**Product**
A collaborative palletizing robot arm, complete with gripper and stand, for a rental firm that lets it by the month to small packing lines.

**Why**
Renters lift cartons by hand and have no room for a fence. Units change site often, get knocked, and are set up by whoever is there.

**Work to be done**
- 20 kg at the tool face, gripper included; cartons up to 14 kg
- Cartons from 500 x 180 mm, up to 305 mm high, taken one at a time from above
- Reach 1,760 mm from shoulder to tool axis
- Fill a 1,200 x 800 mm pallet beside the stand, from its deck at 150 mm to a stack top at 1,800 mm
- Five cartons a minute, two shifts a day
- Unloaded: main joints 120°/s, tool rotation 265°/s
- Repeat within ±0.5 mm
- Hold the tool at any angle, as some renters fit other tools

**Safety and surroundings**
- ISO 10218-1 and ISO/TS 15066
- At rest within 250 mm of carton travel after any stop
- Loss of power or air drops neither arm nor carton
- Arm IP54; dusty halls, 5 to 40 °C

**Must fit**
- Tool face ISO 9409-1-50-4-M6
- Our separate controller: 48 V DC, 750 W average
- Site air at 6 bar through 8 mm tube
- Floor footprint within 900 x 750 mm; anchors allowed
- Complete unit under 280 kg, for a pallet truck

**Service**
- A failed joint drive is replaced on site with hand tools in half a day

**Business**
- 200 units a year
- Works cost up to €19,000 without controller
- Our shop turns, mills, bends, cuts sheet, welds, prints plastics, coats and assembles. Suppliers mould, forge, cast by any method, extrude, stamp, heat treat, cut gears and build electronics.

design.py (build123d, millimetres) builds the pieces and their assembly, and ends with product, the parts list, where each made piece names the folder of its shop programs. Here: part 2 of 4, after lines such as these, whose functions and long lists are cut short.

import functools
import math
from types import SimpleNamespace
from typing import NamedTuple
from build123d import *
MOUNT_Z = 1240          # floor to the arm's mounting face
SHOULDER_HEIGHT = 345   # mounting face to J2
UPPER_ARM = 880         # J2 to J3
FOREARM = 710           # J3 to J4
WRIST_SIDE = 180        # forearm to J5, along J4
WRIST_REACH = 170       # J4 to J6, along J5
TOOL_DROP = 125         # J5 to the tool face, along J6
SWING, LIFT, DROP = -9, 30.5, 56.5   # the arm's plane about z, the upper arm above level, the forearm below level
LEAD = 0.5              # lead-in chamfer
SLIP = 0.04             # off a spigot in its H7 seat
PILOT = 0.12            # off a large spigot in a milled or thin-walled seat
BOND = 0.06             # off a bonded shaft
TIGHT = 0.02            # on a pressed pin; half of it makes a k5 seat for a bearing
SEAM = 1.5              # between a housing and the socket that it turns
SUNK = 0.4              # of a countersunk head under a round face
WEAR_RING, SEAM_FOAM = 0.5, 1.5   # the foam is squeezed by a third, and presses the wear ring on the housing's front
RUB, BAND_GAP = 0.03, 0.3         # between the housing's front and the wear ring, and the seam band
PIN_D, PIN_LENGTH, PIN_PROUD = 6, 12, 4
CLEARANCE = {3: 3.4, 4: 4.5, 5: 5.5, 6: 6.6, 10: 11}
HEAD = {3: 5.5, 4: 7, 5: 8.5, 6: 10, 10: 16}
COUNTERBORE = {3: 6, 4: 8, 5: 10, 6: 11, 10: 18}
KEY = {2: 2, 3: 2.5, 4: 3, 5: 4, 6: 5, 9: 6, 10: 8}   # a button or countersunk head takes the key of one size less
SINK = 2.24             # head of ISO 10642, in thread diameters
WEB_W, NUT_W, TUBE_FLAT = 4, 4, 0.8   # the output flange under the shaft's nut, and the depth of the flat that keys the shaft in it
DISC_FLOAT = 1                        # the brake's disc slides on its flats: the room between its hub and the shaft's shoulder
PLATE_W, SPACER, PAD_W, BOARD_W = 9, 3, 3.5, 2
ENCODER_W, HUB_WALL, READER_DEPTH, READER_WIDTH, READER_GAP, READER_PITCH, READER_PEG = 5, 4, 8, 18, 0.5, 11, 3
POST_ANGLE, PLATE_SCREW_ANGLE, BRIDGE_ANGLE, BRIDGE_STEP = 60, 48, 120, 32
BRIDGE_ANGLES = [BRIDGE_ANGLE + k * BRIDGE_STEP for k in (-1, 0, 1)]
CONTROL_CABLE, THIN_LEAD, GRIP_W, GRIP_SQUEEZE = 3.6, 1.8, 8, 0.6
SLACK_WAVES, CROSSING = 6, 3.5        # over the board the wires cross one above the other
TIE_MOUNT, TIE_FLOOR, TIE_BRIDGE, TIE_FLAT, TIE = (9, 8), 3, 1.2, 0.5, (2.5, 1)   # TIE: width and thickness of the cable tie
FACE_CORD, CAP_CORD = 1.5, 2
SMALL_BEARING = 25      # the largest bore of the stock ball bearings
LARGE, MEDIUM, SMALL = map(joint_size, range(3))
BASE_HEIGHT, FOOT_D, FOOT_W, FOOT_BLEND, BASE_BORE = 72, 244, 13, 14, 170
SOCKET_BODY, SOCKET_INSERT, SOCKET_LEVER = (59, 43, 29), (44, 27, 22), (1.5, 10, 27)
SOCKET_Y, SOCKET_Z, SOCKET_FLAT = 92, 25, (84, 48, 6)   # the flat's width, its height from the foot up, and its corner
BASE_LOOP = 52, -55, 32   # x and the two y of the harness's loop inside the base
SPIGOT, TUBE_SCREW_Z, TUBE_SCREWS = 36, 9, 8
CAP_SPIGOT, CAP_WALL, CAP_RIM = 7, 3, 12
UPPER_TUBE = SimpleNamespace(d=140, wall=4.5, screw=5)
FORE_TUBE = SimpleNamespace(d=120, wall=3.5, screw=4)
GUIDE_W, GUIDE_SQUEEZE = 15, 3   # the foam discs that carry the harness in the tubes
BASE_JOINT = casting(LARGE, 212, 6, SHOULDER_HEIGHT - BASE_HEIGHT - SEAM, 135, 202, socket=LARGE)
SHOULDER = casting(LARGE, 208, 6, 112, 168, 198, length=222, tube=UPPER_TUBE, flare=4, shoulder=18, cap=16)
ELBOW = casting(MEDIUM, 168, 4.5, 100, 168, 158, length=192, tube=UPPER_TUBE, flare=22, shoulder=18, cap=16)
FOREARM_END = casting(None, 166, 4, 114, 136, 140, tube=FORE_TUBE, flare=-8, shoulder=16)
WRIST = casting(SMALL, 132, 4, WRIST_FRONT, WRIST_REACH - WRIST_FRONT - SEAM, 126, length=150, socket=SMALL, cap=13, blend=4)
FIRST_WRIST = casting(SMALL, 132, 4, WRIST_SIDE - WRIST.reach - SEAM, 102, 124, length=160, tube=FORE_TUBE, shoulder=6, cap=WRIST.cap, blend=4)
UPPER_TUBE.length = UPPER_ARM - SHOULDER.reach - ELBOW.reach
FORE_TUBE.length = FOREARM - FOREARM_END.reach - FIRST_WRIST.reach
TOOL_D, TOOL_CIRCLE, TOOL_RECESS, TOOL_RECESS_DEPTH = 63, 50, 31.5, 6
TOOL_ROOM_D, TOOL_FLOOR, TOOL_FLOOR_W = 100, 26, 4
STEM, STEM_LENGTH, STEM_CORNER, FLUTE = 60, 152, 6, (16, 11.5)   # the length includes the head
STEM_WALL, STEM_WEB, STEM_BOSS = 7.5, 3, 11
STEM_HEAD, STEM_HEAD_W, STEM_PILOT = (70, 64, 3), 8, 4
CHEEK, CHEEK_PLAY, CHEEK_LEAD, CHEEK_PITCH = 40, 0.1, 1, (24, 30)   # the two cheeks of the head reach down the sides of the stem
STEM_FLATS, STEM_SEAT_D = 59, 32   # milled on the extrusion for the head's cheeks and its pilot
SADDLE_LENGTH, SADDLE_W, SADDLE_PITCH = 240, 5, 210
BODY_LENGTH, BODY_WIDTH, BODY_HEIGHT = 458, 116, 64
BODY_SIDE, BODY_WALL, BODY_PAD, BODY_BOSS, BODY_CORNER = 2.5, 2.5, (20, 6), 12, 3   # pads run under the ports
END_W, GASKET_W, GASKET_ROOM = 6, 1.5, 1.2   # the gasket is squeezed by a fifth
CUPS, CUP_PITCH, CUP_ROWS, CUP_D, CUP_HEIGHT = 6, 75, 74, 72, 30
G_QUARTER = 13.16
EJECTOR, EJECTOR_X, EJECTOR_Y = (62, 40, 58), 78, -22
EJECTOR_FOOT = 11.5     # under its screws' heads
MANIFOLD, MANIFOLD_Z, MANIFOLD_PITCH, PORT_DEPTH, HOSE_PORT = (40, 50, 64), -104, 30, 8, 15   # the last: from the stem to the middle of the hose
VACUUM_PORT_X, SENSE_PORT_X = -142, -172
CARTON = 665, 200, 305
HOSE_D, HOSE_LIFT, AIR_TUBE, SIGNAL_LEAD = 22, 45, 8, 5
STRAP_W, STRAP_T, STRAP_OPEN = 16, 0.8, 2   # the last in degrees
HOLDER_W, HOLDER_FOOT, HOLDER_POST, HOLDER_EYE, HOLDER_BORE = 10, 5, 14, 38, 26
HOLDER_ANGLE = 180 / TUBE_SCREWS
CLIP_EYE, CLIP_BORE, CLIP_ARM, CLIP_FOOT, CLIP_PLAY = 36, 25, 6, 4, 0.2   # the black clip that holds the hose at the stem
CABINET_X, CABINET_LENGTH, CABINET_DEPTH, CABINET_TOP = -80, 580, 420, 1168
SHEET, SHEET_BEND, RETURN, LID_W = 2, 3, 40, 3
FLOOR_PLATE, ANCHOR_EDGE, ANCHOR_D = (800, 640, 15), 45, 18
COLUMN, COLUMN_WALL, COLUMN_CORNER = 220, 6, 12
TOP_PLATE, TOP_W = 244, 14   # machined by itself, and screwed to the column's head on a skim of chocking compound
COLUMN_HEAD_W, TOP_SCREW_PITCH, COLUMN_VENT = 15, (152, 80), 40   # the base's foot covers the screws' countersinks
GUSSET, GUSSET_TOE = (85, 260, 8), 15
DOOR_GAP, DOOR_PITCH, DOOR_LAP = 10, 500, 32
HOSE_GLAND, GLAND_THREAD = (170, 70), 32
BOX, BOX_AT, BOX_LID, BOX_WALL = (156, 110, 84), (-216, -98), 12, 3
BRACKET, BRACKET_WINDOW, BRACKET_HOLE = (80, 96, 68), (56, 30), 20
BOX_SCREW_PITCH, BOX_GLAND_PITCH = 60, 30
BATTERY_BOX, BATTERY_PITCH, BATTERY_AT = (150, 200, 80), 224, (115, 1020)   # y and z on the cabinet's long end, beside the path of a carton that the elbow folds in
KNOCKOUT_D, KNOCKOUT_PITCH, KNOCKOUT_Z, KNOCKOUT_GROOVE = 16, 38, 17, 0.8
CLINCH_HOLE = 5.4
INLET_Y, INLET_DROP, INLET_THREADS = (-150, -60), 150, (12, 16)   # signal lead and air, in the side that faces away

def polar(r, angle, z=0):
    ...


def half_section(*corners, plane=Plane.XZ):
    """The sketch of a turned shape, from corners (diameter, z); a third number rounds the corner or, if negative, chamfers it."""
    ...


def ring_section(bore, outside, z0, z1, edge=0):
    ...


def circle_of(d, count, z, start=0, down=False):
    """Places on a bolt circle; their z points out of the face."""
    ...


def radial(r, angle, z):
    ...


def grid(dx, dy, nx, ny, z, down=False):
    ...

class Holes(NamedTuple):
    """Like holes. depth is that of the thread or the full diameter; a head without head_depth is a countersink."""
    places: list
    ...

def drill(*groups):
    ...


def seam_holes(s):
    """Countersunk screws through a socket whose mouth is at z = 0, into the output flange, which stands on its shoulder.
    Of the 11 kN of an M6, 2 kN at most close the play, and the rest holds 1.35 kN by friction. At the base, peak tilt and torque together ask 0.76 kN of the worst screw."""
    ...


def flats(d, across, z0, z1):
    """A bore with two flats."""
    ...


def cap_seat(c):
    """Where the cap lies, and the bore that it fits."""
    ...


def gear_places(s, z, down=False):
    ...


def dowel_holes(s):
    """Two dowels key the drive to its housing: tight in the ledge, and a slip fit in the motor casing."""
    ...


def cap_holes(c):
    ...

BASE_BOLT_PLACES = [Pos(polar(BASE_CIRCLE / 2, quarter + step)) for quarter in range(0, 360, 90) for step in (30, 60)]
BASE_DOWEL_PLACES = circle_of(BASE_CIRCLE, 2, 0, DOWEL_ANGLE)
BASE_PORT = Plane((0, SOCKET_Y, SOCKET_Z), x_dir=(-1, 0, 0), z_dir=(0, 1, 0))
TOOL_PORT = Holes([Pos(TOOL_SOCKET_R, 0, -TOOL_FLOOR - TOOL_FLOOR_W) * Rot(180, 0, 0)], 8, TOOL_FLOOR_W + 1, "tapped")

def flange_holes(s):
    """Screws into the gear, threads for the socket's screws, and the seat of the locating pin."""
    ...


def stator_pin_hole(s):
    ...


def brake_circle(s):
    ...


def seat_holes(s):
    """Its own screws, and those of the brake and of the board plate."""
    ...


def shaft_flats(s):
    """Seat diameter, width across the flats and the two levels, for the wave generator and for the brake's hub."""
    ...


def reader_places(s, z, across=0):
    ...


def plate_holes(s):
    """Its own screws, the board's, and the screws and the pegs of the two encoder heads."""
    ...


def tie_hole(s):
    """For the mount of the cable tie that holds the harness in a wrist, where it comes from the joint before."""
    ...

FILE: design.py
def raceway(size, play=0):
    """Where the two rings of a ball bearing meet."""
    d, middle, half = size[0] + 0.32 * (size[1] - size[0]) + 2 * play, size[2] / 2, size[2] / 5 + play
    balls = [(d, middle - half), (d + 3, middle - half), (d + 3, middle + half), (d, middle + half)] if size[0] > SMALL_BEARING else []
    return [(d, 0), *balls, (d, size[2])]


def make_inner_ring(size):
    with BuildPart() as ring:
        revolve(half_section((size[0], 0, -0.3), *raceway(size), (size[0], size[2], -0.3)), Axis.Z)
    return ring.part


def make_outer_ring(size):
    with BuildPart() as ring:
        revolve(half_section((size[1], size[2], -0.3), *raceway(size, 0.2)[::-1], (size[1], 0, -0.3)), Axis.Z)
    return ring.part


def make_wave_spring(s):
    with BuildPart() as spring:
        revolve(ring_section(s.bearing[1] - 5, s.bearing[1] - 0.6, -0.1, 1.1), Axis.Z)
    return spring.part


def make_lip_seal(size):
    """z = 0 is the side of the grease."""
    d, outside, width = size
    with BuildPart() as seal:
        revolve(half_section((outside - 2.5, 0), (outside, 0), (outside, width), (d + 2, width), (d - 0.1, 2), (d - 0.1, 1), (d + 2, 1), (d + 3.5, width - 1.5), (outside - 2.5, width - 1.5)), Axis.Z)
    return seal.part


def make_brake(s):
    """Friction plate, armature and magnet, with the room for the disc between them."""
    bore, room, z = s.hub_seat + 7, brake_circle(s) - 2 * s.seat_screw - 1, s.brake_z
    with BuildPart() as brake:
        revolve(half_section((bore, z), (s.brake_d, z), (s.brake_d, z + 2), (s.brake_d - 1, z + 2), (s.brake_d - 1, z + 9), (s.brake_d, z + 9), (s.brake_d, z + s.brake_w, -LEAD), (bore, z + s.brake_w),
                             (bore, z + 6), (room, z + 6), (room, z + 2), (bore, z + 2)), Axis.Z)
        drill(Holes(circle_of(brake_circle(s), 3, z + s.brake_w, POST_ANGLE), CLEARANCE[s.seat_screw], s.brake_w + 1))
    return brake.part


def make_brake_disc(s):
    (d, across, shoulder, z1), rim, z = shaft_flats(s)[1], brake_circle(s) - 2 * s.seat_screw - 2, s.brake_z
    z0 = shoulder + DISC_FLOAT
    with BuildPart() as disc:
        revolve(half_section((0, z0), (d + 5, z0), (d + 5, z + 2.1), (rim, z + 2.1), (rim, z + 5.9), (d + 5, z + 5.9), (d + 5, z1), (0, z1)), Axis.Z)
        add(flats(d, across, z0, z1), mode=Mode.SUBTRACT)
    return disc.part


def hub_holes(s):
    return Holes([radial(s.encoder_seat / 2 + HUB_WALL, angle, s.hub_z + ENCODER_W / 2) for angle in (0, 90)], 3, HUB_WALL + 0.5, "tapped")


def make_motor_ring(s):
    hub, top = s.encoder_seat + 2 * HUB_WALL, s.motor_ring_z + ENCODER_W
    with BuildPart() as ring:
        revolve(half_section((s.encoder_seat, s.hub_z), (hub, s.hub_z), (hub, s.motor_ring_z), (s.encoder_d, s.motor_ring_z, -0.3), (s.encoder_d, top, -0.3), (s.encoder_seat, top)), Axis.Z)
        drill(hub_holes(s))
    return ring.part


def make_output_ring(s):
    bore, z = s.tail[0] + BOND, s.output_ring_z
    with BuildPart() as ring:
        revolve(half_section((bore, z), (s.encoder_d, z, -0.3), (s.encoder_d, z + ENCODER_W, -0.3), (bore + 3, z + ENCODER_W), (bore + 3, s.plate_z), (bore, s.plate_z)), Axis.Z)
    return ring.part


READER_HOLES = Holes(grid(0, READER_PITCH, 1, 2, 0), 3, 5, "tapped", blind=True)
MOTOR_READER_HEIGHT, OUTPUT_READER_HEIGHT = 2 * ENCODER_W + 4, ENCODER_W + 3


def make_reader(height):
    with BuildPart() as head:
        Box(READER_DEPTH, READER_WIDTH, height, align=(Align.CENTER, Align.CENTER, Align.MAX))
        chamfer(head.edges().filter_by(Axis.Z), 1)
        drill(READER_HOLES)
        revolve(ring_section(0, READER_PEG - TIGHT, -1, READER_PEG, 0.3), Axis.Z)   # sets the gap to the ring
    return head.part


def make_cable_sleeve(s):
    """Stands out of the shaft's mouth, so that the wires touch no edge."""
    with BuildPart() as sleeve:
        revolve(ring_section(s.sleeve_bore, s.tube_bore + 0.1, s.tip_z - LEAD, s.tail_z), Axis.Z)
    return sleeve.part


def bus_sizes(s):
    """Diameters of the +48 V wire, the 0 V wire and the control cable in a joint's hollow shaft."""
    return s.wire, s.wire, CONTROL_CABLE


def lane(s, k):
    return (k - 1) * (max(bus_sizes(s)) + 0.6)


def make_harness_grip(s, bore):
    """Slit, so that it goes over finished wires; its bore squeezes it onto them."""
    with BuildPart() as grip:
        revolve(ring_section(0, bore + GRIP_SQUEEZE, 0, GRIP_W, LEAD), Axis.Z)
        drill(*[Holes([Pos(0, lane(s, k), GRIP_W)], d, GRIP_W + 1) for k, d in enumerate(bus_sizes(s))])
        with Locations((0, lane(s, 2), 0)):
            Box(0.2, bore, GRIP_W, align=(Align.CENTER, Align.MAX, Align.MIN), mode=Mode.SUBTRACT)
    return grip.part


def make_thermal_pad(s):
    with BuildPart() as pad:
        Box(*s.pad, PAD_W)
    return pad.part


TIE_SEAT = SMALL.beside - CONTROL_CABLE / 2 - SMALL.stator_d / 2 + TIE_FLAT   # height of the mount, on which the wires lie


def make_tie_mount():
    with BuildPart() as mount:
        Box(*TIE_MOUNT, TIE_SEAT, align=(Align.CENTER, Align.CENTER, Align.MIN))
        with Locations((0, 0, TIE_SEAT - TIE_BRIDGE)):
            Box(TIE[0] + 0.2, TIE_MOUNT[1], TIE[1] + 0.2, align=(Align.CENTER, Align.CENTER, Align.MAX), mode=Mode.SUBTRACT)
        drill(Holes([Pos(0, 0, TIE_SEAT)], CLEARANCE[3], TIE_SEAT + 1, head=COUNTERBORE[3], head_depth=TIE_SEAT - TIE_FLOOR))
    return mount.part


def make_cable_tie():
    (width, thickness), across, high = TIE, 2 * lane(SMALL, 2) + CONTROL_CABLE, TIE_BRIDGE + CONTROL_CABLE
    with BuildPart() as tie:
        with BuildSketch(Plane.YZ), Locations((0, TIE_SEAT - TIE_BRIDGE + high / 2)):
            RectangleRounded(across + 2 * thickness, high + 2 * thickness, CONTROL_CABLE / 2 + thickness)
            RectangleRounded(across, high, CONTROL_CABLE / 2, mode=Mode.SUBTRACT)
        extrude(amount=width / 2, both=True)
    return tie.part


# ================================================================ standard parts
def hex_socket(d, z, depth, key=None):
    with BuildSketch(Plane.XY.offset(z)) as socket:
        RegularPolygon((key or KEY[d]) / 2, 6, major_radius=False)
    return Solid.extrude(socket.sketch.face(), (0, 0, -depth))


@functools.cache
def make_cap_screw(d, length):
    with BuildPart() as screw:
        revolve(half_section((0, -length), (d, -length, -min(0.12 * d, 0.6)), (d, 0), (HEAD[d], 0), (HEAD[d], d, -0.08 * d), (0, d)), Axis.Z)
        add(hex_socket(d, d, 0.55 * d), mode=Mode.SUBTRACT)
    return screw.part


@functools.cache
def make_countersunk_screw(d, length):
    with BuildPart() as screw:
        revolve(half_section((0, -length), (d, -length, -0.1 * d), (d, -(SINK - 1) * d / 2), (SINK * d, 0), (0, 0)), Axis.Z)
        add(hex_socket(d, 0, 0.44 * d, KEY[d - 1]), mode=Mode.SUBTRACT)
    return screw.part


@functools.cache
def make_button_screw(d, length):
    with BuildPart() as screw:
        revolve(half_section((0, -length), (d, -length, -0.12 * d), (d, 0), (1.9 * d, 0), (1.9 * d, 0.08 * d), (1.72 * d, 0.22 * d), (0.8 * d, 0.55 * d), (0, 0.55 * d)), Axis.Z)
        add(hex_socket(d, 0.55 * d, 0.35 * d, KEY[d - 1]), mode=Mode.SUBTRACT)
    return screw.part


@functools.cache
def make_nut(d, across, height):
    with BuildPart() as nut:
        with BuildSketch():
            RegularPolygon(across / 2, 6, major_radius=False)
            Circle(d / 2, mode=Mode.SUBTRACT)
        extrude(amount=height)
    return nut.part


@functools.cache
def make_clinch_nut():
    with BuildPart() as nut:
        revolve(half_section((4, -0.9), (CLINCH_HOLE, -0.9), (CLINCH_HOLE, 0), (7.9, 0), (7.9, 2), (4, 2)), Axis.Z)
    return nut.part


@functools.cache
def make_dowel(d, length):
    with BuildPart() as pin:
        revolve(ring_section(0, d, 0, length, 0.1 * d), Axis.Z)
    return pin.part


@functools.cache
def make_washer(bore, outside, thickness):
    with BuildPart() as washer:
        revolve(ring_section(bore, outside, 0, thickness), Axis.Z)
    return washer.part


@functools.cache
def make_o_ring(bore, cord):
    with BuildPart() as ring:
        Torus((bore + cord) / 2, cord / 2)
    return ring.part


@functools.cache
def make_set_screw(d, length):
    with BuildPart() as screw:
        revolve(half_section((0, -length), (d, -length, -0.12 * d), (d, 0), (0, 0)), Axis.Z)
        add(hex_socket(d, 0, 0.52 * d, d / 2), mode=Mode.SUBTRACT)
    return screw.part


@functools.cache
def make_fitting(thread, stud, across, body, height, bore):
    """A threaded stud under a hexagon and a round body: glands, panel sockets and push-in fittings."""
    with BuildPart() as fitting:
        with BuildSketch():
            RegularPolygon(across / 2, 6, major_radius=False)
        extrude(amount=min(5, height / 3))
        revolve(half_section((0, -stud), (thread, -stud, -LEAD), (thread, 0), (body, 0), (body, height, body / 10), (0, height)), Axis.Z)
        drill(Holes([Pos(0, 0, height)], bore, height + stud + 1))
    return fitting.part


# ================================================================ gripper; z = 0 is the tool face
SADDLE_Z = -STEM_LENGTH
BODY_Z = SADDLE_Z - SADDLE_W
CUP_Z = BODY_Z - BODY_HEIGHT
BODY_MIDDLE = BODY_Z - BODY_HEIGHT / 2
BOSS_Y, BOSS_Z = BODY_WIDTH - BODY_BOSS, BODY_HEIGHT - BODY_BOSS   # pitches of the four screw bosses
STEM_PORTS = STEM - STEM_BOSS   # pitch of the stem's four screw bosses
STEM_FOOT = Holes(grid(STEM_PORTS, STEM_PORTS, 2, 2, SADDLE_Z, down=True), 5, 17, "tapped", blind=True)
CHEEK_Z, CHEEK_GAP, CHEEK_W = -STEM_HEAD_W - CHEEK, STEM_FLATS + CHEEK_PLAY, (STEM_HEAD[0] - STEM_FLATS) / 2
STEM_FLATS_DEPTH, STEM_SEAT_DEPTH = CHEEK + 1, STEM_PILOT + 1
CORE_PILOT = STEM_SEAT_D - PILOT   # centres the head in the stem's hollow
CHEEK_THREADS = Holes([radial(STEM_FLATS / 2, side, CHEEK_Z + CHEEK / 2) * p for side in (0, 180) for p in grid(*CHEEK_PITCH, 2, 2, 0)], 5, STEM_WALL + 1, "tapped")
CHEEK_BOLTS = Holes([p * Pos(0, 0, CHEEK_W) for p in CHEEK_THREADS.places], CLEARANCE[5], CHEEK_W + 1)
STEM_BOLTS = Holes(circle_of(TOOL_CIRCLE, 4, CHEEK_Z, down=True), CLEARANCE[6], 1 - CHEEK_Z, head=COUNTERBORE[6], head_depth=CHEEK)   # their heads lie in the stem's flutes
STEM_DOWEL = Holes(circle_of(TOOL_CIRCLE, 1, 0, 45), 6 - TIGHT, STEM_HEAD_W + 1, "reamed")
MANIFOLD_PLACE = Plane((-STEM / 2, 0, MANIFOLD_Z), x_dir=(0, 0, 1), z_dir=(-1, 0, 0)).location
MANIFOLD_SCREWS = Holes(grid(0, MANIFOLD_PITCH, 1, 2, 0), 4, STEM_WALL + 1, "tapped").at(MANIFOLD_PLACE)
CLIP_Z = MANIFOLD_Z + (MANIFOLD[2] + HOLDER_W) / 2 + 1
CLIP_THREAD = Holes([Pos(-MANIFOLD_PITCH / 2, 0, 0) * radial(STEM / 2, 270, CLIP_Z)], 4, STEM_WALL + 1, "tapped")
CLIP_BOLT = Holes([CLIP_THREAD.places[0] * Pos(0, 0, CLIP_FOOT)], CLEARANCE[4], CLIP_FOOT + 1)
SADDLE_SINKS = Holes(grid(STEM_PORTS, STEM_PORTS, 2, 2, BODY_Z, down=True), CLEARANCE[5], SADDLE_W + 1, head=SINK * 5 + 0.4)
SADDLE_BOLTS = Holes(grid(SADDLE_PITCH / 2, BOSS_Y, 3, 2, SADDLE_Z), CLEARANCE[5], SADDLE_W + 1)
EJECTOR_SCREWS = Holes(grid(EJECTOR[0] - 12, 0, 2, 1, 0), 4, SADDLE_W + 1, "tapped").at(Pos(EJECTOR_X, EJECTOR_Y, SADDLE_Z))
BODY_TOP_SCREWS = Holes(grid(SADDLE_PITCH / 2, BOSS_Y, 3, 2, BODY_Z), 5, 7, "tapped", blind=True)
BODY_INLET = Holes([Pos(x, 0, BODY_Z) for x in (VACUUM_PORT_X, SENSE_PORT_X)], G_QUARTER, BODY_PAD[1] + 1, "tapped")
CUP_PORTS = Holes(grid(CUP_PITCH, CUP_ROWS, CUPS, 2, CUP_Z, down=True), G_QUARTER, BODY_PAD[1] + 1, "tapped")
BODY_ENDS = [Plane((side * BODY_LENGTH / 2, 0, BODY_MIDDLE), x_dir=(0, 1, 0), z_dir=(side, 0, 0)).location for side in (-1, 1)]
BODY_END_SCREWS = [Holes(grid(BOSS_Y, BOSS_Z, 2, 2, 0), 5, 11, "tapped", blind=True).at(end) for end in BODY_ENDS]
END_BOLTS = Holes(grid(BOSS_Y, BOSS_Z, 2, 2, END_W), CLEARANCE[5], END_W + 1)
END_PORT = Holes([Pos(0, 0, END_W)], G_QUARTER, END_W + 1, "tapped")


def stem_section():
    """The hollow extrusion, with a flute in each side and a screw boss in each corner."""
    width, depth = FLUTE
    with BuildSketch() as room:
        Rectangle(STEM - 2 * STEM_WALL, STEM - 2 * STEM_WALL)
        with PolarLocations(STEM / 2, 4):
            Rectangle(2 * (depth + STEM_WEB), width + 2 * STEM_WEB, mode=Mode.SUBTRACT)
        with GridLocations(STEM_PORTS, STEM_PORTS, 2, 2):
            Rectangle(STEM_BOSS, STEM_BOSS, mode=Mode.SUBTRACT)
        fillet(room.vertices(), 1.2)
    with BuildSketch() as section:
        RectangleRounded(STEM, STEM, STEM_CORNER)
        with PolarLocations(STEM / 2, 4):
            RectangleRounded(2 * depth, width, 3, mode=Mode.SUBTRACT)
        fillet([v for v in section.vertices() if abs(v.X) + abs(v.Y) == (STEM + width) / 2], 1)
        add(room.sketch, mode=Mode.SUBTRACT)
    return section.sketch


def make_stem():
    with BuildPart() as stem:
        extrude(Plane.XY.offset(SADDLE_Z) * stem_section(), STEM_LENGTH - STEM_HEAD_W)
        with BuildSketch(Plane.XY.offset(-STEM_HEAD_W)):
            Rectangle(STEM, STEM)
            Rectangle(STEM_FLATS, STEM, mode=Mode.SUBTRACT)
        extrude(amount=-STEM_FLATS_DEPTH, mode=Mode.SUBTRACT)
        with Locations((0, 0, -STEM_HEAD_W)):
            Hole(STEM_SEAT_D / 2, STEM_SEAT_DEPTH)
        drill(STEM_FOOT, CHEEK_THREADS, MANIFOLD_SCREWS, CLIP_THREAD)
    return stem.part


def make_stem_head():
    """Mates with the tool face ISO 9409-1-50-4-M6, and stays on it. The gripper's stem goes up between its cheeks, and is screwed from the sides."""
    half, top = CHEEK_GAP / 2, -STEM_HEAD_W
    side = [(half + CHEEK_LEAD, CHEEK_Z), (half, CHEEK_Z + CHEEK_LEAD), (half, top)]
    with BuildPart() as head:
        with BuildSketch():
            RectangleRounded(*STEM_HEAD)
        extrude(amount=CHEEK_Z)
        with BuildSketch(Plane.XZ):
            Polygon(*side, *[(-x, z) for x, z in side[::-1]], align=None)
        extrude(amount=STEM_HEAD[1], both=True, mode=Mode.SUBTRACT)
        revolve(ring_section(0, TOOL_RECESS - SLIP, -1, STEM_PILOT, LEAD), Axis.Z)
        revolve(ring_section(0, CORE_PILOT, top - STEM_PILOT, top + 1, LEAD), Axis.Z)
        drill(STEM_BOLTS, STEM_DOWEL, CHEEK_BOLTS)
    return head.part


def clip_blank():
    """An eye over the manifold's inlet, and an arm round the stem's corner to a foot on its front."""
    eye, side, front, toe = (-STEM / 2 - HOSE_PORT, 0), -STEM / 2 - CLIP_PLAY, -STEM / 2, -FLUTE[0] / 2 - 1
    with BuildSketch() as blank:
        with Locations(eye):
            Circle(CLIP_EYE / 2)
        Rectangle(-2 * side, STEM, mode=Mode.SUBTRACT)
        Polygon((side, 0), (side - CLIP_ARM, 0), (side - CLIP_ARM, front - CLIP_FOOT), (toe, front - CLIP_FOOT), (toe, front), (side, front), align=None)
        fillet([v for v in blank.vertices() if v.Y < -CLIP_BORE / 2 and v.X < toe - 1], 3)
        with Locations(eye):
            Circle(CLIP_BORE / 2, mode=Mode.SUBTRACT)
    return blank.sketch


def make_hose_clip():
    with BuildPart() as clip:
        extrude(Plane.XY.offset(CLIP_Z) * clip_blank(), HOLDER_W / 2, both=True)
        drill(CLIP_BOLT)
    return clip.part


def saddle_blank():
    with BuildSketch() as blank:
        RectangleRounded(SADDLE_LENGTH, BODY_WIDTH, 6)
    return blank.sketch


def make_saddle():
    with BuildPart() as saddle:
        extrude(Plane.XY.offset(BODY_Z) * saddle_blank(), SADDLE_W)
        drill(SADDLE_SINKS, SADDLE_BOLTS, EJECTOR_SCREWS)
    return saddle.part


def body_section():
    """The extruded vacuum chamber, with a screw boss in each corner."""
    with BuildSketch() as chamber:
        Rectangle(BODY_WIDTH - 2 * BODY_SIDE, BODY_HEIGHT - 2 * BODY_WALL)
        with Locations((0, BODY_HEIGHT / 2), *[(side * CUP_ROWS / 2, -BODY_HEIGHT / 2) for side in (-1, 1)]):
            Rectangle(BODY_PAD[0], 2 * BODY_PAD[1], mode=Mode.SUBTRACT)
        with GridLocations(BOSS_Y, BOSS_Z, 2, 2):
            Rectangle(BODY_BOSS, BODY_BOSS, mode=Mode.SUBTRACT)
        fillet(chamber.vertices(), 1.2)
    with BuildSketch() as section:
        RectangleRounded(BODY_WIDTH, BODY_HEIGHT, BODY_CORNER)
        add(chamber.sketch, mode=Mode.SUBTRACT)
    return section.sketch


def make_gripper_body():
    with BuildPart() as body:
        extrude(Plane((0, 0, BODY_MIDDLE), x_dir=(0, 1, 0), z_dir=(1, 0, 0)) * body_section(), BODY_LENGTH / 2, both=True)
        drill(BODY_TOP_SCREWS, BODY_INLET, CUP_PORTS, *BODY_END_SCREWS)
    return body.part


def end_blank():
    with BuildSketch() as blank:
        RectangleRounded(BODY_WIDTH, BODY_HEIGHT, BODY_CORNER)
    return blank.sketch


def make_end_plate():
    with BuildPart() as plate:
        extrude(end_blank(), END_W)
        drill(END_BOLTS, END_PORT)
    return plate.part


def make_end_gasket():
    with BuildPart() as gasket:
        with BuildSketch():
            add(body_section())
            with GridLocations(BOSS_Y, BOSS_Z, 2, 2):
                Circle(CLEARANCE[5] / 2, mode=Mode.SUBTRACT)
        extrude(amount=GASKET_W)
    return gasket.part


def make_suction_cup():
    """z = 0 is its shoulder; the lip is at CUP_HEIGHT."""
    h = CUP_HEIGHT
    with BuildPart() as cup:
        revolve(half_section((6, -BODY_PAD[1]), (G_QUARTER, -BODY_PAD[1]), (G_QUARTER, 0), (40, 0), (CUP_D - 4, 7, 2), (CUP_D - 4, 12, 2), (46, 18, 2), (CUP_D, h - 1), (CUP_D, h), (CUP_D - 4, h),
                             (38, 18), (CUP_D - 10, 9.5), (38, 4), (6, 4)), Axis.Z)
    return cup.part


def make_ejector():
    length, width, height = EJECTOR
    with BuildPart() as ejector:
        Box(length, width, height, align=(Align.CENTER, Align.CENTER, Align.MIN))
        with Locations(*grid(length, 0, 2, 1, EJECTOR_FOOT + height / 2)):
            Box(22, 11, height, mode=Mode.SUBTRACT)
        with Locations(Plane((8, -width / 2, 22), z_dir=(0, -1, 0))):   # silencer
            Cylinder(9, 16)
        drill(Holes(grid(length - 12, 0, 2, 1, EJECTOR_FOOT), CLEARANCE[4], EJECTOR_FOOT + 1), Holes(grid(22, 0, 2, 1, height), AIR_TUBE, 12),
              push_in(SIGNAL_LEAD, (0, width / 2, height - 10), (0, 1, 0)))
    return ejector.part


def push_in(d, at, way):
    return Holes([Plane(at, z_dir=way).location], d, PORT_DEPTH)


MANIFOLD_PORTS = {"hose": push_in(HOSE_D, (MANIFOLD[2] / 2, 0, HOSE_PORT), (1, 0, 0)),
                  "release": push_in(AIR_TUBE, (MANIFOLD[2] / 2, -16, 33), (1, 0, 0)), "sense": push_in(AIR_TUBE, (MANIFOLD[2] / 2, 16, 33), (1, 0, 0)),
                  "air": push_in(AIR_TUBE, (14, MANIFOLD[1] / 2, MANIFOLD[0] / 2), (0, 1, 0)), "valve": push_in(SIGNAL_LEAD, (-16, MANIFOLD[1] / 2, MANIFOLD[0] / 2), (0, 1, 0))}


def make_manifold():
    thick, width, height = MANIFOLD
    with BuildPart() as block:
        Box(height, width, thick, align=(Align.CENTER, Align.CENTER, Align.MIN))
        chamfer(block.edges().filter_by(Axis.Z), 3)
        drill(Holes(grid(0, MANIFOLD_PITCH, 1, 2, thick), CLEARANCE[4], thick + 1, head=COUNTERBORE[4], head_depth=thick - 8), *MANIFOLD_PORTS.values())
    return block.part


def make_plug():
    with BuildPart() as plug:
        revolve(half_section((0, -6), (G_QUARTER, -6, -LEAD), (G_QUARTER, 0), (17, 0), (17, 3, -LEAD), (0, 3)), Axis.Z)
        add(hex_socket(6, 3, 5), mode=Mode.SUBTRACT)
    return plug.part


def make_carton():
    with BuildPart() as carton:
        Box(*CARTON, align=(Align.CENTER, Align.CENTER, Align.MAX))
        fillet(carton.edges(), 4)
    return carton.part


# ================================================================ straps and hose holders; z runs along the tube
def strap_holes(t):
    places = [radial(t.d / 2 + STRAP_T, angle - STRAP_OPEN / 2, 0) for angle in (HOLDER_ANGLE, 360 - HOLDER_ANGLE)]
    return Holes(places, CLEARANCE[t.screw] + 1, STRAP_T + 1)   # wide, so that the strap is pulled snug before it is screwed down


def make_strap(t):
    """The bright ring that covers the screws at the end of a tube."""
    with BuildPart() as strap:
        revolve(ring_section(t.d, t.d + 2 * STRAP_T, -STRAP_W / 2, STRAP_W / 2), Axis.Z, 360 - STRAP_OPEN)
        drill(strap_holes(t))
    return strap.part


def holder_holes(t):
    return Holes([radial(t.d / 2 + STRAP_T + HOLDER_FOOT, side * HOLDER_ANGLE, 0) for side in (1, -1)], CLEARANCE[t.screw], HOLDER_FOOT + 1)


def holder_blank(t):
    """A foot that lies on the strap, with a flat for each screw's head, a post along x and an eye that the hose slides in."""
    seat, eye = t.d / 2 + STRAP_T, t.d / 2 + HOSE_LIFT
    flat = lambda side, along: tuple(polar(seat + HOLDER_FOOT, side * HOLDER_ANGLE) + polar(along, side * (HOLDER_ANGLE + 90)))[:2]
    toe = lambda side: tuple(polar(seat - 2, side * HOLDER_ANGLE) + polar(7, side * (HOLDER_ANGLE + 90)))[:2]
    half = lambda side: [toe(side), flat(side, 7), flat(side, -7), (seat + 2 * HOLDER_FOOT, side * HOLDER_POST / 2), (eye, side * HOLDER_POST / 2)]
    with BuildSketch() as blank:
        Polygon(*half(-1), *half(1)[::-1], align=None)
        with Locations((eye, 0)):
            Circle(HOLDER_EYE / 2)
        Circle(seat, mode=Mode.SUBTRACT)
        fillet([v for v in blank.vertices() if abs(abs(v.Y) - HOLDER_POST / 2) < 0.01], 3)
        with Locations((eye, 0)):
            Circle(HOLDER_BORE / 2, mode=Mode.SUBTRACT)
    return blank.sketch


def make_hose_holder(t):
    with BuildPart() as holder:
        extrude(holder_blank(t), HOLDER_W / 2, both=True)
        drill(holder_holes(t))
    return holder.part


def make_grommet():
    bore, rim, half = HOSE_D + 0.5, HOLDER_BORE + 3, HOLDER_W / 2
    with BuildPart() as grommet:
        revolve(half_section((bore, -half - 2, 1), (rim, -half - 2, 1), (rim, -half), (HOLDER_BORE, -half), (HOLDER_BORE, half), (rim, half), (rim, half + 2, 1), (bore, half + 2, 1)), Axis.Z)
    return grommet.part


# ================================================================ pedestal
CABINET_HEIGHT = CABINET_TOP - LID_W - FLOOR_PLATE[2]
COLUMN_LENGTH = MOUNT_Z - TOP_W - COLUMN_HEAD_W - FLOOR_PLATE[2]

TOP_SCREW_PLACES = grid(*TOP_SCREW_PITCH, 2, 2, 0) + grid(*TOP_SCREW_PITCH[::-1], 2, 2, 0)
TOP_SCREWS = Holes([Pos(0, 0, TOP_W) * p for p in TOP_SCREW_PLACES], CLEARANCE[10], TOP_W + 1, head=SINK * 10 + 2 * SUNK)
COLUMN_HEAD_THREADS = Holes([Pos(0, 0, COLUMN_HEAD_W) * p for p in TOP_SCREW_PLACES], 10, COLUMN_HEAD_W + 1, "tapped")
TOP_BOLTS = Holes([Pos(0, 0, TOP_W) * p for p in BASE_BOLT_PLACES], 10, TOP_W + 1, "tapped")
TOP_DOWELS = Holes([Pos(0, 0, TOP_W) * p for p in BASE_DOWEL_PLACES], 8 - TIGHT, TOP_W + 1, "reamed")
DOOR_PLACE = Plane((0, CABINET_DEPTH / 2, CABINET_HEIGHT / 2), x_dir=(1, 0, 0), z_dir=(0, 1, 0)).location
DOOR_SCREWS = grid(CABINET_LENGTH - 2 * RETURN + DOOR_LAP - 6, DOOR_PITCH, 2, 3, 0)
DOOR_NUTS = Holes(DOOR_SCREWS, CLINCH_HOLE, SHEET + 1).at(DOOR_PLACE)
INLET_HOLES = [Holes([Plane((CABINET_LENGTH / 2, y, CABINET_HEIGHT - INLET_DROP), z_dir=(1, 0, 0)).location], d + 0.5, SHEET + 1) for y, d in zip(INLET_Y, INLET_THREADS)]
BRACKET_NUTS = Holes(grid(0, BOX_SCREW_PITCH, 1, 2, BRACKET[2]), CLINCH_HOLE, LID_W + 1)
BATTERY_PLACE = Plane((-CABINET_LENGTH / 2, *BATTERY_AT), x_dir=(0, -1, 0), z_dir=(-1, 0, 0)).location
BATTERY_NUTS = Holes(grid(0, BATTERY_PITCH, 1, 2, 0), CLINCH_HOLE, SHEET + 1).at(BATTERY_PLACE)


def make_floor_plate():
    length, width, thickness = FLOOR_PLATE
    with BuildPart() as plate:
        with BuildSketch():
            RectangleRounded(length, width, 30)
            with GridLocations(length - 2 * ANCHOR_EDGE, width - 2 * ANCHOR_EDGE, 2, 2):
                Circle(ANCHOR_D / 2, mode=Mode.SUBTRACT)
        extrude(amount=thickness)
    return plate.part


def make_column():
    with BuildPart() as column:
        with BuildSketch():
            RectangleRounded(COLUMN, COLUMN, COLUMN_CORNER)
            RectangleRounded(COLUMN - 2 * COLUMN_WALL, COLUMN - 2 * COLUMN_WALL, COLUMN_CORNER - COLUMN_WALL, mode=Mode.SUBTRACT)
        extrude(amount=COLUMN_LENGTH)
    return column.part


def column_head_blank():
    with BuildSketch() as blank:
        RectangleRounded(COLUMN, COLUMN, COLUMN_CORNER)
        Circle(COLUMN_VENT / 2, mode=Mode.SUBTRACT)
    return blank.sketch


def make_column_head():
    with BuildPart() as head:
        extrude(column_head_blank(), COLUMN_HEAD_W)
        drill(COLUMN_HEAD_THREADS)
    return head.part


def make_gusset():
    foot, height, thickness = GUSSET
    with BuildPart() as gusset:
        with BuildSketch():
            Polygon((GUSSET_TOE, 0), (foot, 0), (foot, GUSSET_TOE), (GUSSET_TOE, height), (0, height), (0, GUSSET_TOE), align=None)
        extrude(amount=thickness)
    return gusset.part


def top_blank():
    with BuildSketch() as blank:
        RectangleRounded(TOP_PLATE, TOP_PLATE, 8)
        Circle(COLUMN_VENT / 2, mode=Mode.SUBTRACT)
    return blank.sketch


def make_top_plate():
    with BuildPart() as plate:
        extrude(top_blank(), TOP_W)
        drill(TOP_BOLTS, TOP_DOWELS, TOP_SCREWS)
    return plate.part


def make_cabinet():
    with BuildPart() as cabinet:
        with BuildSketch():
            RectangleRounded(CABINET_LENGTH, CABINET_DEPTH, SHEET_BEND + SHEET)
            RectangleRounded(CABINET_LENGTH - 2 * SHEET, CABINET_DEPTH - 2 * SHEET, SHEET_BEND, mode=Mode.SUBTRACT)
            with Locations((0, CABINET_DEPTH / 2)):
                Rectangle(CABINET_LENGTH - 2 * RETURN, 20, mode=Mode.SUBTRACT)
        extrude(amount=CABINET_HEIGHT)
        drill(DOOR_NUTS, BATTERY_NUTS, *INLET_HOLES)
    return cabinet.part


def make_cabinet_lid():
    with BuildPart() as lid:
        with BuildSketch():
            with Locations((CABINET_X, 0)):
                RectangleRounded(CABINET_LENGTH, CABINET_DEPTH, SHEET_BEND + SHEET)
            RectangleRounded(COLUMN + 6, COLUMN + 6, COLUMN_CORNER, mode=Mode.SUBTRACT)
            with Locations(BOX_AT):
                SlotOverall(130, 50, mode=Mode.SUBTRACT)
            with Locations(HOSE_GLAND):
                Circle(GLAND_THREAD / 2 + 0.25, mode=Mode.SUBTRACT)
        extrude(amount=LID_W)
    return lid.part


def make_door():
    with BuildPart() as door:
        with BuildSketch():
            RectangleRounded(CABINET_LENGTH - 2 * RETURN + 2 * DOOR_LAP - 6, CABINET_HEIGHT - 2 * DOOR_GAP, 5)
            with Locations(*DOOR_SCREWS):
                Circle(CLEARANCE[5] / 2, mode=Mode.SUBTRACT)
            with GridLocations(0, 760, 1, 2), GridLocations(130, 20, 2, 5):   # vents
                SlotOverall(100, 6, mode=Mode.SUBTRACT)
        extrude(amount=SHEET)
    return door.part


def make_box_bracket():
    width, depth, height = BRACKET
    with BuildPart() as bracket:
        with BuildSketch(Plane.YZ):
            RectangleRounded(depth, 2 * height, SHEET_BEND + LID_W)
            RectangleRounded(depth - 2 * LID_W, 2 * (height - LID_W), SHEET_BEND, mode=Mode.SUBTRACT)
            Rectangle(depth, height, align=(Align.CENTER, Align.MAX), mode=Mode.SUBTRACT)
        extrude(amount=width / 2, both=True)
        Box(BRACKET_WINDOW[0], depth, 2 * BRACKET_WINDOW[1], mode=Mode.SUBTRACT)
        drill(BRACKET_NUTS, Holes(grid(BOX_GLAND_PITCH, 0, 2, 1, height), BRACKET_HOLE, LID_W + 1))
    return bracket.part


BOX_CORNERS = BOX[0] - 16, BOX[1] - 16
BOX_THREADS = [Holes(grid(*BOX_CORNERS, 2, 2, BOX[2] - BOX_LID), 4, 10, "tapped", blind=True), Holes(grid(BOX_GLAND_PITCH, 0, 2, 1, 0, down=True), 12, BOX_WALL + 1, "tapped")]


def make_junction_box():
    length, width, height = BOX
    with BuildPart() as box:
        with BuildSketch():
            RectangleRounded(length, width, 10)
        extrude(amount=height - BOX_LID)
        fillet(box.edges().group_by(Axis.Z)[0], 4)
        with BuildSketch(Plane.XY.offset(BOX_WALL)):
            Rectangle(length - 2 * BOX_WALL, width - 2 * BOX_WALL)
            with GridLocations(*BOX_CORNERS, 2, 2):
                Rectangle(12, 12, mode=Mode.SUBTRACT)
        extrude(amount=height, mode=Mode.SUBTRACT)
        with BuildSketch(Plane.XZ.offset(width / 2)), Locations((0, KNOCKOUT_Z)), GridLocations(KNOCKOUT_PITCH, 0, 2, 1):
            Circle(KNOCKOUT_D / 2)
            Circle(KNOCKOUT_D / 2 - KNOCKOUT_GROOVE, mode=Mode.SUBTRACT)
        extrude(amount=-KNOCKOUT_GROOVE, mode=Mode.SUBTRACT)
        drill(*BOX_THREADS, Holes(grid(0, BOX_SCREW_PITCH, 1, 2, BOX_WALL), CLEARANCE[4], BOX_WALL + 1))
    return box.part


def make_box_lid():
    with BuildPart() as lid:
        with BuildSketch():
            RectangleRounded(*BOX[:2], 10)
        extrude(amount=BOX_LID)
        fillet(lid.edges().group_by(Axis.Z)[-1], 3)
        Box(BOX[0] - 34, BOX[1] - 2 * BOX_WALL, 2 * (BOX_LID - BOX_WALL), mode=Mode.SUBTRACT)
        drill(Holes(grid(*BOX_CORNERS, 2, 2, BOX_LID), CLEARANCE[4], BOX_LID + 1, head=COUNTERBORE[4], head_depth=4))
    return lid.part


def make_battery_box():
    """z = 0 is its back, and y points up. A lug above and one below take its screws."""
    width, height, depth = BATTERY_BOX
    with BuildPart() as box:
        with BuildSketch():
            RectangleRounded(width, height, 10)
        extrude(amount=depth)
        fillet(box.edges().group_by(Axis.Z)[-1], 4)
        with BuildSketch():
            RectangleRounded(40, BATTERY_PITCH + 16, 6)
        extrude(amount=BOX_WALL)
        drill(Holes(grid(0, BATTERY_PITCH, 1, 2, BOX_WALL), CLEARANCE[4], BOX_WALL + 1))
    return box.part


def frame(origin, z, x):
    return Plane(origin, x_dir=x, z_dir=z).location


UP, OUT, NEAR = Vector(0, 0, 1), polar(1, 180 + SWING), polar(1, 270 + SWING)
ALONG_UPPER = OUT * math.cos(math.radians(LIFT)) + UP * math.sin(math.radians(LIFT))
ALONG_FORE = OUT * math.cos(math.radians(DROP)) - UP * math.sin(math.radians(DROP))
AT_SHOULDER = UP * (MOUNT_Z + SHOULDER_HEIGHT)
AT_UPPER_ROOT = AT_SHOULDER + NEAR * (BASE_JOINT.reach + SEAM + SHOULDER.port_z)
AT_UPPER_END = AT_UPPER_ROOT + ALONG_UPPER * UPPER_ARM
AT_FORE_ROOT = AT_UPPER_END - NEAR * (ELBOW.port_z + SEAM + FOREARM_END.port_z)
AT_FORE_END = AT_FORE_ROOT + ALONG_FORE * FOREARM
AT_WRIST = AT_FORE_END + NEAR * WRIST_SIDE
AT_HAND = AT_WRIST + OUT * WRIST_REACH


def joint(name, c, crossing, z, neck, pin, holds, turns, ratio, lay):
    """A joint whose axis z crosses its neck at crossing; pin is the way its locating pin points; holds and turns name the bodies of its housing and its output.
    lay: how far the grip in its board plate is turned, so that the harness lies untwisted in the middle of the joint's range."""
    origin = crossing - z * c.port_z
    return SimpleNamespace(name=name, c=c, s=c.drive, origin=origin, z=z, neck=neck, pin=pin, ratio=ratio, lay=lay,
                           frames={"fixed": frame(origin, z, neck), "output": frame(origin, z, pin), "rotor": frame(origin, z, neck)},
                           bodies={"fixed": holds, "output": turns, "rotor": f"{name} rotor"})


J1, J2, J3, J4, J5, J6 = JOINTS = [
    joint("base", BASE_JOINT, AT_SHOULDER, UP, NEAR, Vector(0, 1, 0), "turret", "pedestal", 160, 0),
    joint("shoulder", SHOULDER, AT_UPPER_ROOT, NEAR, ALONG_UPPER, UP, "upper arm", "turret", 160, 180),
    joint("elbow", ELBOW, AT_UPPER_END, NEAR, -ALONG_UPPER, ALONG_FORE, "upper arm", "forearm", 160, 0),
    joint("wrist 1", FIRST_WRIST, AT_FORE_END, -NEAR, -ALONG_FORE, -OUT, "forearm", "wrist", 100, 180),
    joint("wrist 2", WRIST, AT_WRIST, -OUT, -NEAR, UP, "wrist", "hand", 80, -90),
    joint("wrist 3", WRIST, AT_HAND, UP, -OUT, Vector(1, 0, 0), "hand", "tool", 80, 180)]

BASE = Pos(0, 0, MOUNT_Z)
FOREARM_END_PLACE = frame(J3.origin - NEAR * SEAM, -NEAR, ALONG_FORE)
UPPER_TUBE.place = frame(AT_UPPER_ROOT + ALONG_UPPER * SHOULDER.reach, ALONG_UPPER, NEAR.cross(ALONG_UPPER) * -1)
FORE_TUBE.place = frame(AT_FORE_ROOT + ALONG_FORE * FOREARM_END.reach, ALONG_FORE, NEAR.cross(ALONG_FORE) * -1)
TOOL_FLANGE = Pos(J6.origin - UP * SEAM)
TOOL = Pos(AT_HAND - UP * TOOL_DROP)
CABINET = Pos(CABINET_X, 0, FLOOR_PLATE[2])
BRACKET_PLACE = Pos(*BOX_AT, CABINET_TOP)
BOX_PLACE = BRACKET_PLACE * Pos(0, 0, BRACKET[2])


def straps(t):
    return [t.place * Pos(0, 0, z) for z in (TUBE_SCREW_Z, t.length - TUBE_SCREW_Z)]


def guides(t):
    return [t.place * Pos(0, 0, share * t.length - GUIDE_W / 2) for share in (0.25, 0.75)]


# ================================================================ what stands in each joint
HERE = [Location()]


def level(z):
    return [Pos(0, 0, z)]


def sunk(holes, by):
    return [p * Pos(0, 0, -by) for p in holes.places]


def cap_place(j):
    return cap_seat(j.c)[0].location


# piece: the side of the joint that carries it, and its places there
IN_JOINT = {
    "Output flange": ("output", lambda j, s: HERE),
    "Locating pin": ("output", lambda j, s: sunk(flange_holes(s)[2], PIN_LENGTH - PIN_PROUD)),
    "Flange screw": ("output", lambda j, s: sunk(flange_holes(s)[0], s.screw + 0.5)),
    "Flange O-ring": ("output", lambda j, s: level(s.ring_z + 0.6)),
    "Seam screw": ("output", lambda j, s: sunk(seam_holes(s).at(Pos(0, 0, -SEAM)), SUNK)),
    "Seam band": ("output", lambda j, s: level(s.flange_z)),
    "Wear ring": ("output", lambda j, s: level(-WEAR_RING - RUB)),
    "Seam foam": ("output", lambda j, s: level(-(SEAM + WEAR_RING + RUB + SEAM_FOAM) / 2)),
    "Rigid ring": ("output", lambda j, s: HERE),
    "Crossed roller inner ring": ("output", lambda j, s: HERE),
    "Output shaft": ("output", lambda j, s: HERE),
    "Shaft nut": ("output", lambda j, s: level(s.web_z - NUT_W)),
    "Inner seal": ("output", lambda j, s: [Pos(0, 0, s.floor_z) * Rot(180, 0, 0)]),
    "Cable sleeve": ("output", lambda j, s: HERE),
    "Shaft grip": ("output", lambda j, s: [Pos(0, 0, s.web_z) * Rot(0, 0, 180)] * (j is J2)),
    "Output encoder ring": ("output", lambda j, s: HERE),
    "Tail bearing inner": ("output", lambda j, s: level(s.plate_z)),
    "Motor shaft": ("rotor", lambda j, s: HERE),
    "Wave generator": ("rotor", lambda j, s: HERE),
    "Retaining ring": ("rotor", lambda j, s: level(s.clip_z)),
    "Rotor": ("rotor", lambda j, s: HERE),
    "Motor bearing inner": ("rotor", lambda j, s: level(s.front_bearing_z) + level(s.rear_bearing_z)),
    "Brake disc": ("rotor", lambda j, s: HERE),
    "Motor encoder ring": ("rotor", lambda j, s: HERE),
    "Hub screw": ("rotor", lambda j, s: sunk(hub_holes(s), SLIP / 2)),
    "Flexspline": ("fixed", lambda j, s: HERE),
    "Crossed roller outer ring": ("fixed", lambda j, s: HERE),
    "Gear screw": ("fixed", lambda j, s: gear_places(s, s.race_z, down=True)),
    "Drive dowel": ("fixed", lambda j, s: sunk(dowel_holes(s)[1], s.dowel + 1)),
    "Gear O-ring": ("fixed", lambda j, s: level(s.gear_z - 0.6)),
    "Motor casing": ("fixed", lambda j, s: HERE),
    "Lip seal": ("fixed", lambda j, s: level(s.seal_z)),
    "Motor bearing outer": ("fixed", lambda j, s: level(s.front_bearing_z) + level(s.rear_bearing_z)),
    "Stator": ("fixed", lambda j, s: HERE),
    "Stator pin": ("fixed", lambda j, s: sunk(stator_pin_hole(s), stator_pin_hole(s).depth)),
    "Wave spring": ("fixed", lambda j, s: level(s.rear_bearing_z + s.bearing[2])),
    "Rear seat": ("fixed", lambda j, s: HERE),
    "Seat screw": ("fixed", lambda j, s: seat_holes(s)[0].places),
    "Brake": ("fixed", lambda j, s: HERE),
    "Brake screw": ("fixed", lambda j, s: sunk(seat_holes(s)[1], -s.brake_w)),
    "Board plate": ("fixed", lambda j, s: HERE),
    "Plate screw": ("fixed", lambda j, s: sunk(plate_holes(s)[0], s.seat_screw)),
    "Plate grip": ("fixed", lambda j, s: [Pos(0, 0, s.grip_z) * Rot(0, 0, j.lay)]),
    "Tie mount": ("fixed", lambda j, s: tie_hole(s).places),
    "Tie screw": ("fixed", lambda j, s: sunk(tie_hole(s), -TIE_FLOOR)),
    "Cable tie": ("fixed", lambda j, s: tie_hole(s).places),
    "Thermal pad": ("fixed", lambda j, s: [Rot(0, 0, angle) * Pos(s.pad_r, 0, s.deck_z + SPACER / 2) for angle in BRIDGE_ANGLES]),
    "Tail bearing outer": ("fixed", lambda j, s: level(s.plate_z)),
    "Drive board": ("fixed", lambda j, s: level(s.board_z)),
    "Motor encoder head": ("fixed", lambda j, s: reader_places(s, s.plate_z)[:1]),
    "Output encoder head": ("fixed", lambda j, s: reader_places(s, s.plate_z)[1:]),
    "Encoder screw": ("fixed", lambda j, s: sunk(plate_holes(s)[2], 3)),
    "Board spacer": ("fixed", lambda j, s: plate_holes(s)[1].places),
    "Board screw": ("fixed", lambda j, s: circle_of(s.post_circle, 3, s.board_z + BOARD_W, POST_ANGLE)),
    "Cap screw": ("fixed", lambda j, s: [p * Pos(0, 0, CAP_WALL) for p in cap_holes(j.c).places]),
}
OF_ONE_SIZE = ("Locating pin", "Stator pin", "Hub screw", "Motor encoder head", "Output encoder head", "Encoder screw", "Board spacer", "Board screw", "Cap screw",
               "Shaft grip", "Tie mount", "Tie screw", "Cable tie")
HOUSINGS = dict(zip((j.name for j in JOINTS), ("Base joint housing-1", "Shoulder housing-1", "Elbow housing-1", "First wrist housing-1", "Wrist housing-1", "Wrist housing-2")))
CAPS = dict(zip((j.name for j in JOINTS), (("Base joint", 1), ("Shoulder", 1), ("Elbow", 1), ("Wrist", 1), ("Wrist", 2), ("Wrist", 3))))


def users(piece, s):
    return [j for j in JOINTS if piece in OF_ONE_SIZE or j.s is s]


def fitted(piece, shape, s=None):
    """The copies of a piece in all joints of size s."""
    side, places = IN_JOINT[piece]
    return [j.frames[side] * p * shape for j in users(piece, s) for p in places(j, j.s)]


def copies(j, piece):
    """The names of the copies of a piece in joint j."""
    name, count = piece if piece in OF_ONE_SIZE else f"{piece} {j.s.size}", lambda k: len(IN_JOINT[piece][1](k, k.s))
    joints = users(piece, j.s)
    return numbered(name, count(j), sum(map(count, joints[:[k.name for k in joints].index(j.name)])))


def numbered(name, count, first=0):
    return [f"{name}-{first + k + 1}" for k in range(count)]


def capped(shape, *joints, z=0):
    return [j.frames["fixed"] * cap_place(j) * Pos(0, 0, z) * shape for j in joints]


def cap_ring(c):
    return cap_seat(c)[1] - 2 * CAP_CORD


ALL_STRAPS = [(t, p) for t in (UPPER_TUBE, FORE_TUBE) for p in straps(t)]
GUSSET_PLACES = [Rot(0, 0, angle) * Pos(COLUMN / 2, GUSSET[2] / 2, FLOOR_PLATE[2]) * Rot(90, 0, 0) for angle in range(0, 360, 90)]
END_PLACES = [TOOL * end * Pos(0, 0, GASKET_ROOM) for end in BODY_ENDS]
EJECTOR_PLACE = TOOL * Pos(EJECTOR_X, EJECTOR_Y, SADDLE_Z)
INLETS = [CABINET * holes.places[0] for holes in INLET_HOLES]
BOX_GLANDS = [BOX_PLACE * p for p in BOX_THREADS[1].places]
AIR_FITTINGS = [TOOL * BODY_INLET.places[0], END_PLACES[0] * END_PORT.places[0], TOOL * BODY_INLET.places[1]]
FITTING_HEIGHT = 18
BASE_SOCKET = BASE * BASE_PORT.location * Pos(0, 0, GASKET_ROOM)
TOOL_SOCKET = TOOL_FLANGE * TOOL_PORT.places[0]
TOOL_BOARD = TOOL_FLANGE * Pos(0, 0, 0.5 - TOOL_FLOOR)


# ================================================================ cables
# Supply: the controller stands apart. It gives the bus 48 V, 16 A on average and 60 A at the peak, through its 20 A breaker and two stop relays in series.
# Its braking resistor and chopper lie on the arm's side of the relays, and stay on the bus when they open.
# Bus: +48 V (red) and 0 V (black) run from the two 70 A pins of the base socket to each drive board in turn and end at J6: 4 mm2 on XT60 plugs up to the elbow,
# and from the 15 A fuse on its board 1.5 mm2 on XT30 plugs. Its plus feeds the bridges and nothing else. Its 0 V is never switched, and is the arm's only return.
# Control cable (grey, six loose cores of 0.25 mm2 on latched 3 A plugs) runs beside the bus and on to the tool board: a drain, the CAN pair, and three 48 V lines
# that the controller fuses at 2 A each. The logic line is on with the mains: 3.3 V for processors, encoder heads and thermistors, and the tool's 24 V behind a 1 A fuse.
# The gate line gives the gate drivers their 12 V. The brake line gives the brakes their 24 V, 1.8 A for all six. A turning motor can feed none of the three.
# The drain lies on 0 V at the board that it leaves and ends open at the next drive board, so no motor current can take it; only the tool board returns its 1 A by it.
# If a 0 V wire of the bus breaks, the boards behind it go dead, their brakes drop, and the controller stops the others. The CAN transceivers bear 60 V.
# On every board a two-way TVS, which stands off 54 V, guards the CAN pair at the control socket.
# Speed: from pose and load the controller's safety board limits each axis, so that a stop ends within 0.2 m at the carton: 2 m/s at most, 25 deg/s at the shoulder
# when stretched out with 20 kg, and 0.25 m/s while a person is near. It checks this by both encoders, and stops the arm if it is passed.
# Stop (category 1, IEC 60204-1): on the pendant's two-channel button the safety board has the drives ramp down under power, in 0.35 s at most, and set the brakes at rest.
# Both relays open after 0.5 s by timers of their own, or at once if the ramp isn't kept. Each cuts bus, gate line and brake line: the gates go dead and all six brakes
# drop, whatever the processors do. Each coil has two switches in series, one held by the brake line and one by the processor, and a 26 V clamp that lets it go quickly.
# Release: without mains the controller's battery feeds pendant and safety board and, through the hold-to-run release key, the brake line. Each board takes its 3.3 V
# through two diodes from the logic line or the brake line, whichever is live. Bus and gates stay dead, and the axis chosen over CAN is moved by hand while its
# processor pulses the brake. With the controller dead, the battery box on the stand takes its place in the base socket, and does the same through 0 V, brake line
# and CAN pair.
# Each drive board: three half bridges feed the motor by phase leads with ring lugs on screw terminals: 71 A peak, 6 mm2 and 85 A terminals in J1 and J2;
# 33 A and 2.5 mm2 in J3, 20 A and 1.5 mm2 in the wrist, on 50 A terminals. The brake, both encoder heads and the winding's thermistor each have a lead and a plug.
# The brake's plug has two ways, the thermistor's three (one empty), and those of the heads six.
# A second thermistor lies at the bridge, whose heat goes through vias and pads into the board plate; the processor holds the current back by both.
# Twist: all wires are fine-stranded single cores in FEP, with no jacket round them. In the middle of each range they lie untwisted, and in waves, in the PTFE sleeve.
# They are held by the grip in the board plate, and next by the base socket (J1), a grip in the shaft's mouth (J2, which makes half a turn each way), the tie on the
# next board plate (J3 to J5) or the tool board's latched plug (J6). So each has 87 of its diameters or more for a full turn, as a torsion cable of 11.5 mm has at
# 360 deg a metre, and 5 to 18 mm of slack, of which it uses 4.2 at most. The six control cores, each 1.2 across, are drawn as one bundle
# Tool board: 24 V 1 A, two outputs and two inputs to the M8 socket, which this gripper leaves free.
# Gripper: air at 6 bar and a six-core 24 V lead from the controller (ejector valve, release valve, vacuum switch) enter the pedestal's side, and run in the hose
# to the manifold, and from there to the ejector. Without current the ejector draws on and the release valve stays shut; without air the ejector's non-return
# valve keeps the vacuum, and the switch has the arm set the carton down. All of it is extra-low voltage; the mains, its fuse and its earth end in the controller.
def xyz(v):
    return [round(c, 3) for c in v]


def run(d, finish, *corners, bend=4):
    """A cable along straight lines through corners (body, point), bent round each corner at up to bend diameters."""
    points, through = [p for _, p in corners], []
    ways = [(b - a).normalized() for a, b in zip(points, points[1:])]
    half_turns = [0, *(math.tan(math.radians(a.get_angle(b)) / 2) for a, b in zip(ways, ways[1:])), 0]
    room = [(b - a).length / max(p + q, 1e-6) for a, b, p, q in zip(points, points[1:], half_turns, half_turns[1:])]
    through.append((corners[0][0], points[0], ways[0]))
    for k, (body, corner) in enumerate(corners[1:-1], 1):
        r, before, after = min(bend * d, room[k - 1], room[k]), ways[k - 1], ways[k]
        arc = [(corner, before)]
        if half_turns[k] > 0.03:
            middle = corner + (after - before).normalized() * r * (math.hypot(1, half_turns[k]) - 1)
            arc = [(corner - before * r * half_turns[k], before), (middle, (before + after).normalized()), (corner + after * r * half_turns[k], after)]
        through += [(body, p, way) for p, way in arc if (p - through[-1][1]).length > 0.5]
    if (points[-1] - through[-1][1]).length > 0.5:
        through.append((corners[-1][0], points[-1], ways[-1]))
    return {"d": d, "finish": finish, "through": [[body, xyz(p), xyz(way)] for body, p, way in through]}


def spot(j, side, x, y, z, angle=0):
    return j.bodies[side], (j.frames[side] * Rot(0, 0, angle) * Pos(x, y, z)).position


def bus_pins(s, outer):
    """Where +48 V and 0 V lie across a bus socket: an XT60 for the thick wires, an XT30 for the thin."""
    return (-10.6, -3.4) if s is LARGE or (s is MEDIUM and outer) else (-8.5, -3.5)


def plug(s, k, outer):
    """Where +48 V, 0 V or the control cable meets the board."""
    return s.control_plugs[outer] if k == 2 else (s.bus_plugs[outer], bus_pins(s, outer)[k])


def loop_z(s):
    return s.board_z + BOARD_W + (17 if s is SMALL else 30)


def twist(j):
    return (j.neck.get_signed_angle(-j.pin, j.z) - j.lay + 180) % 360 - 180


def through_shaft(j, k, z):
    """From the inner socket over the board, through the grip, and in slack waves through the hollow shaft to z."""
    s, y, top, low = j.s, lane(j.s, k), loop_z(j.s) + 3 + (1 - k) * CROSSING, j.s.web_z + 2 * GRIP_W
    shares = [(n + 0.5) / SLACK_WAVES for n in range(SLACK_WAVES)]
    waves = [spot(j, "fixed", s.slack * (-1) ** n, y, s.plate_z + share * (low - s.plate_z), j.lay + share * twist(j)) for n, share in enumerate(shares)]
    return [spot(j, "fixed", *plug(s, k, 0), s.board_z + BOARD_W), spot(j, "fixed", *plug(s, k, 0), top), spot(j, "fixed", 0, y, top, j.lay), spot(j, "fixed", 0, y, s.plate_z, j.lay),
            *waves, spot(j, "output", 0, -y, low), spot(j, "output", 0, -y, z)]


def round_base(lane_x):
    """A free loop inside the base, from under the hollow shaft to the back of the socket."""
    (x, near, far), w = BASE_LOOP, lane_x
    corners = (w, near + w), (x - w, near + w), (x - w, far - w), (-w, far - w), (-w, SOCKET_Y + GASKET_ROOM - SOCKET_INSERT[2])
    return [("pedestal", Vector(*corner, MOUNT_Z + SOCKET_Z)) for corner in corners]


def out_of_neck(j, k, y):
    """From the outer socket over the board's rim, down beside the motor and into the neck."""
    s = j.s
    return [spot(j, "fixed", *plug(s, k, 1), s.board_z + BOARD_W), spot(j, "fixed", *plug(s, k, 1), loop_z(s)), spot(j, "fixed", s.beside, y, loop_z(s)), spot(j, "fixed", s.beside, y, j.c.port_z)]


def along_tube(t, body, x):
    """Through both guides, with half a turn between them."""
    first, second = ([(body, (guide * Pos(side * x, 0, z)).position) for z in (-GUIDE_W, 2 * GUIDE_W)] for guide, side in zip(guides(t), (1, -1)))
    return [*first, (body, (t.place * Pos(0, x, t.length / 2)).position), *second]


def bus_wire(k, finish):
    thick, thin, wide, narrow = bus_sizes(LARGE)[k], bus_sizes(SMALL)[k], lane(LARGE, k), lane(SMALL, k)
    lift = [spot(J1, "fixed", *plug(LARGE, k, 1), z) for z in (BASE_JOINT.port_z, LARGE.board_z + BOARD_W)]
    bend = ("forearm", (FOREARM_END_PLACE * Pos(0, narrow, FOREARM_END.port_z)).position)
    return [run(thick, finish, *through_shaft(J1, k, SOCKET_Z - BASE_HEIGHT - SEAM), *round_base(wide)),
            run(thick, finish, *through_shaft(J2, k, LARGE.flange_z - 15), *lift),
            run(thick, finish, *out_of_neck(J2, k, wide), *along_tube(UPPER_TUBE, "upper arm", -wide), *out_of_neck(J3, k, wide)[::-1]),
            run(thin, finish, *through_shaft(J3, k, MEDIUM.flange_z - 15), bend, *along_tube(FORE_TUBE, "forearm", narrow), *out_of_neck(J4, k, narrow)[::-1]),
            *[run(thin, finish, *through_shaft(a, k, SMALL.web_z), *out_of_neck(b, k, narrow)[::-1]) for a, b in ((J4, J5), (J5, J6))]]


def signal_socket(s):
    return s.lead_r - 13
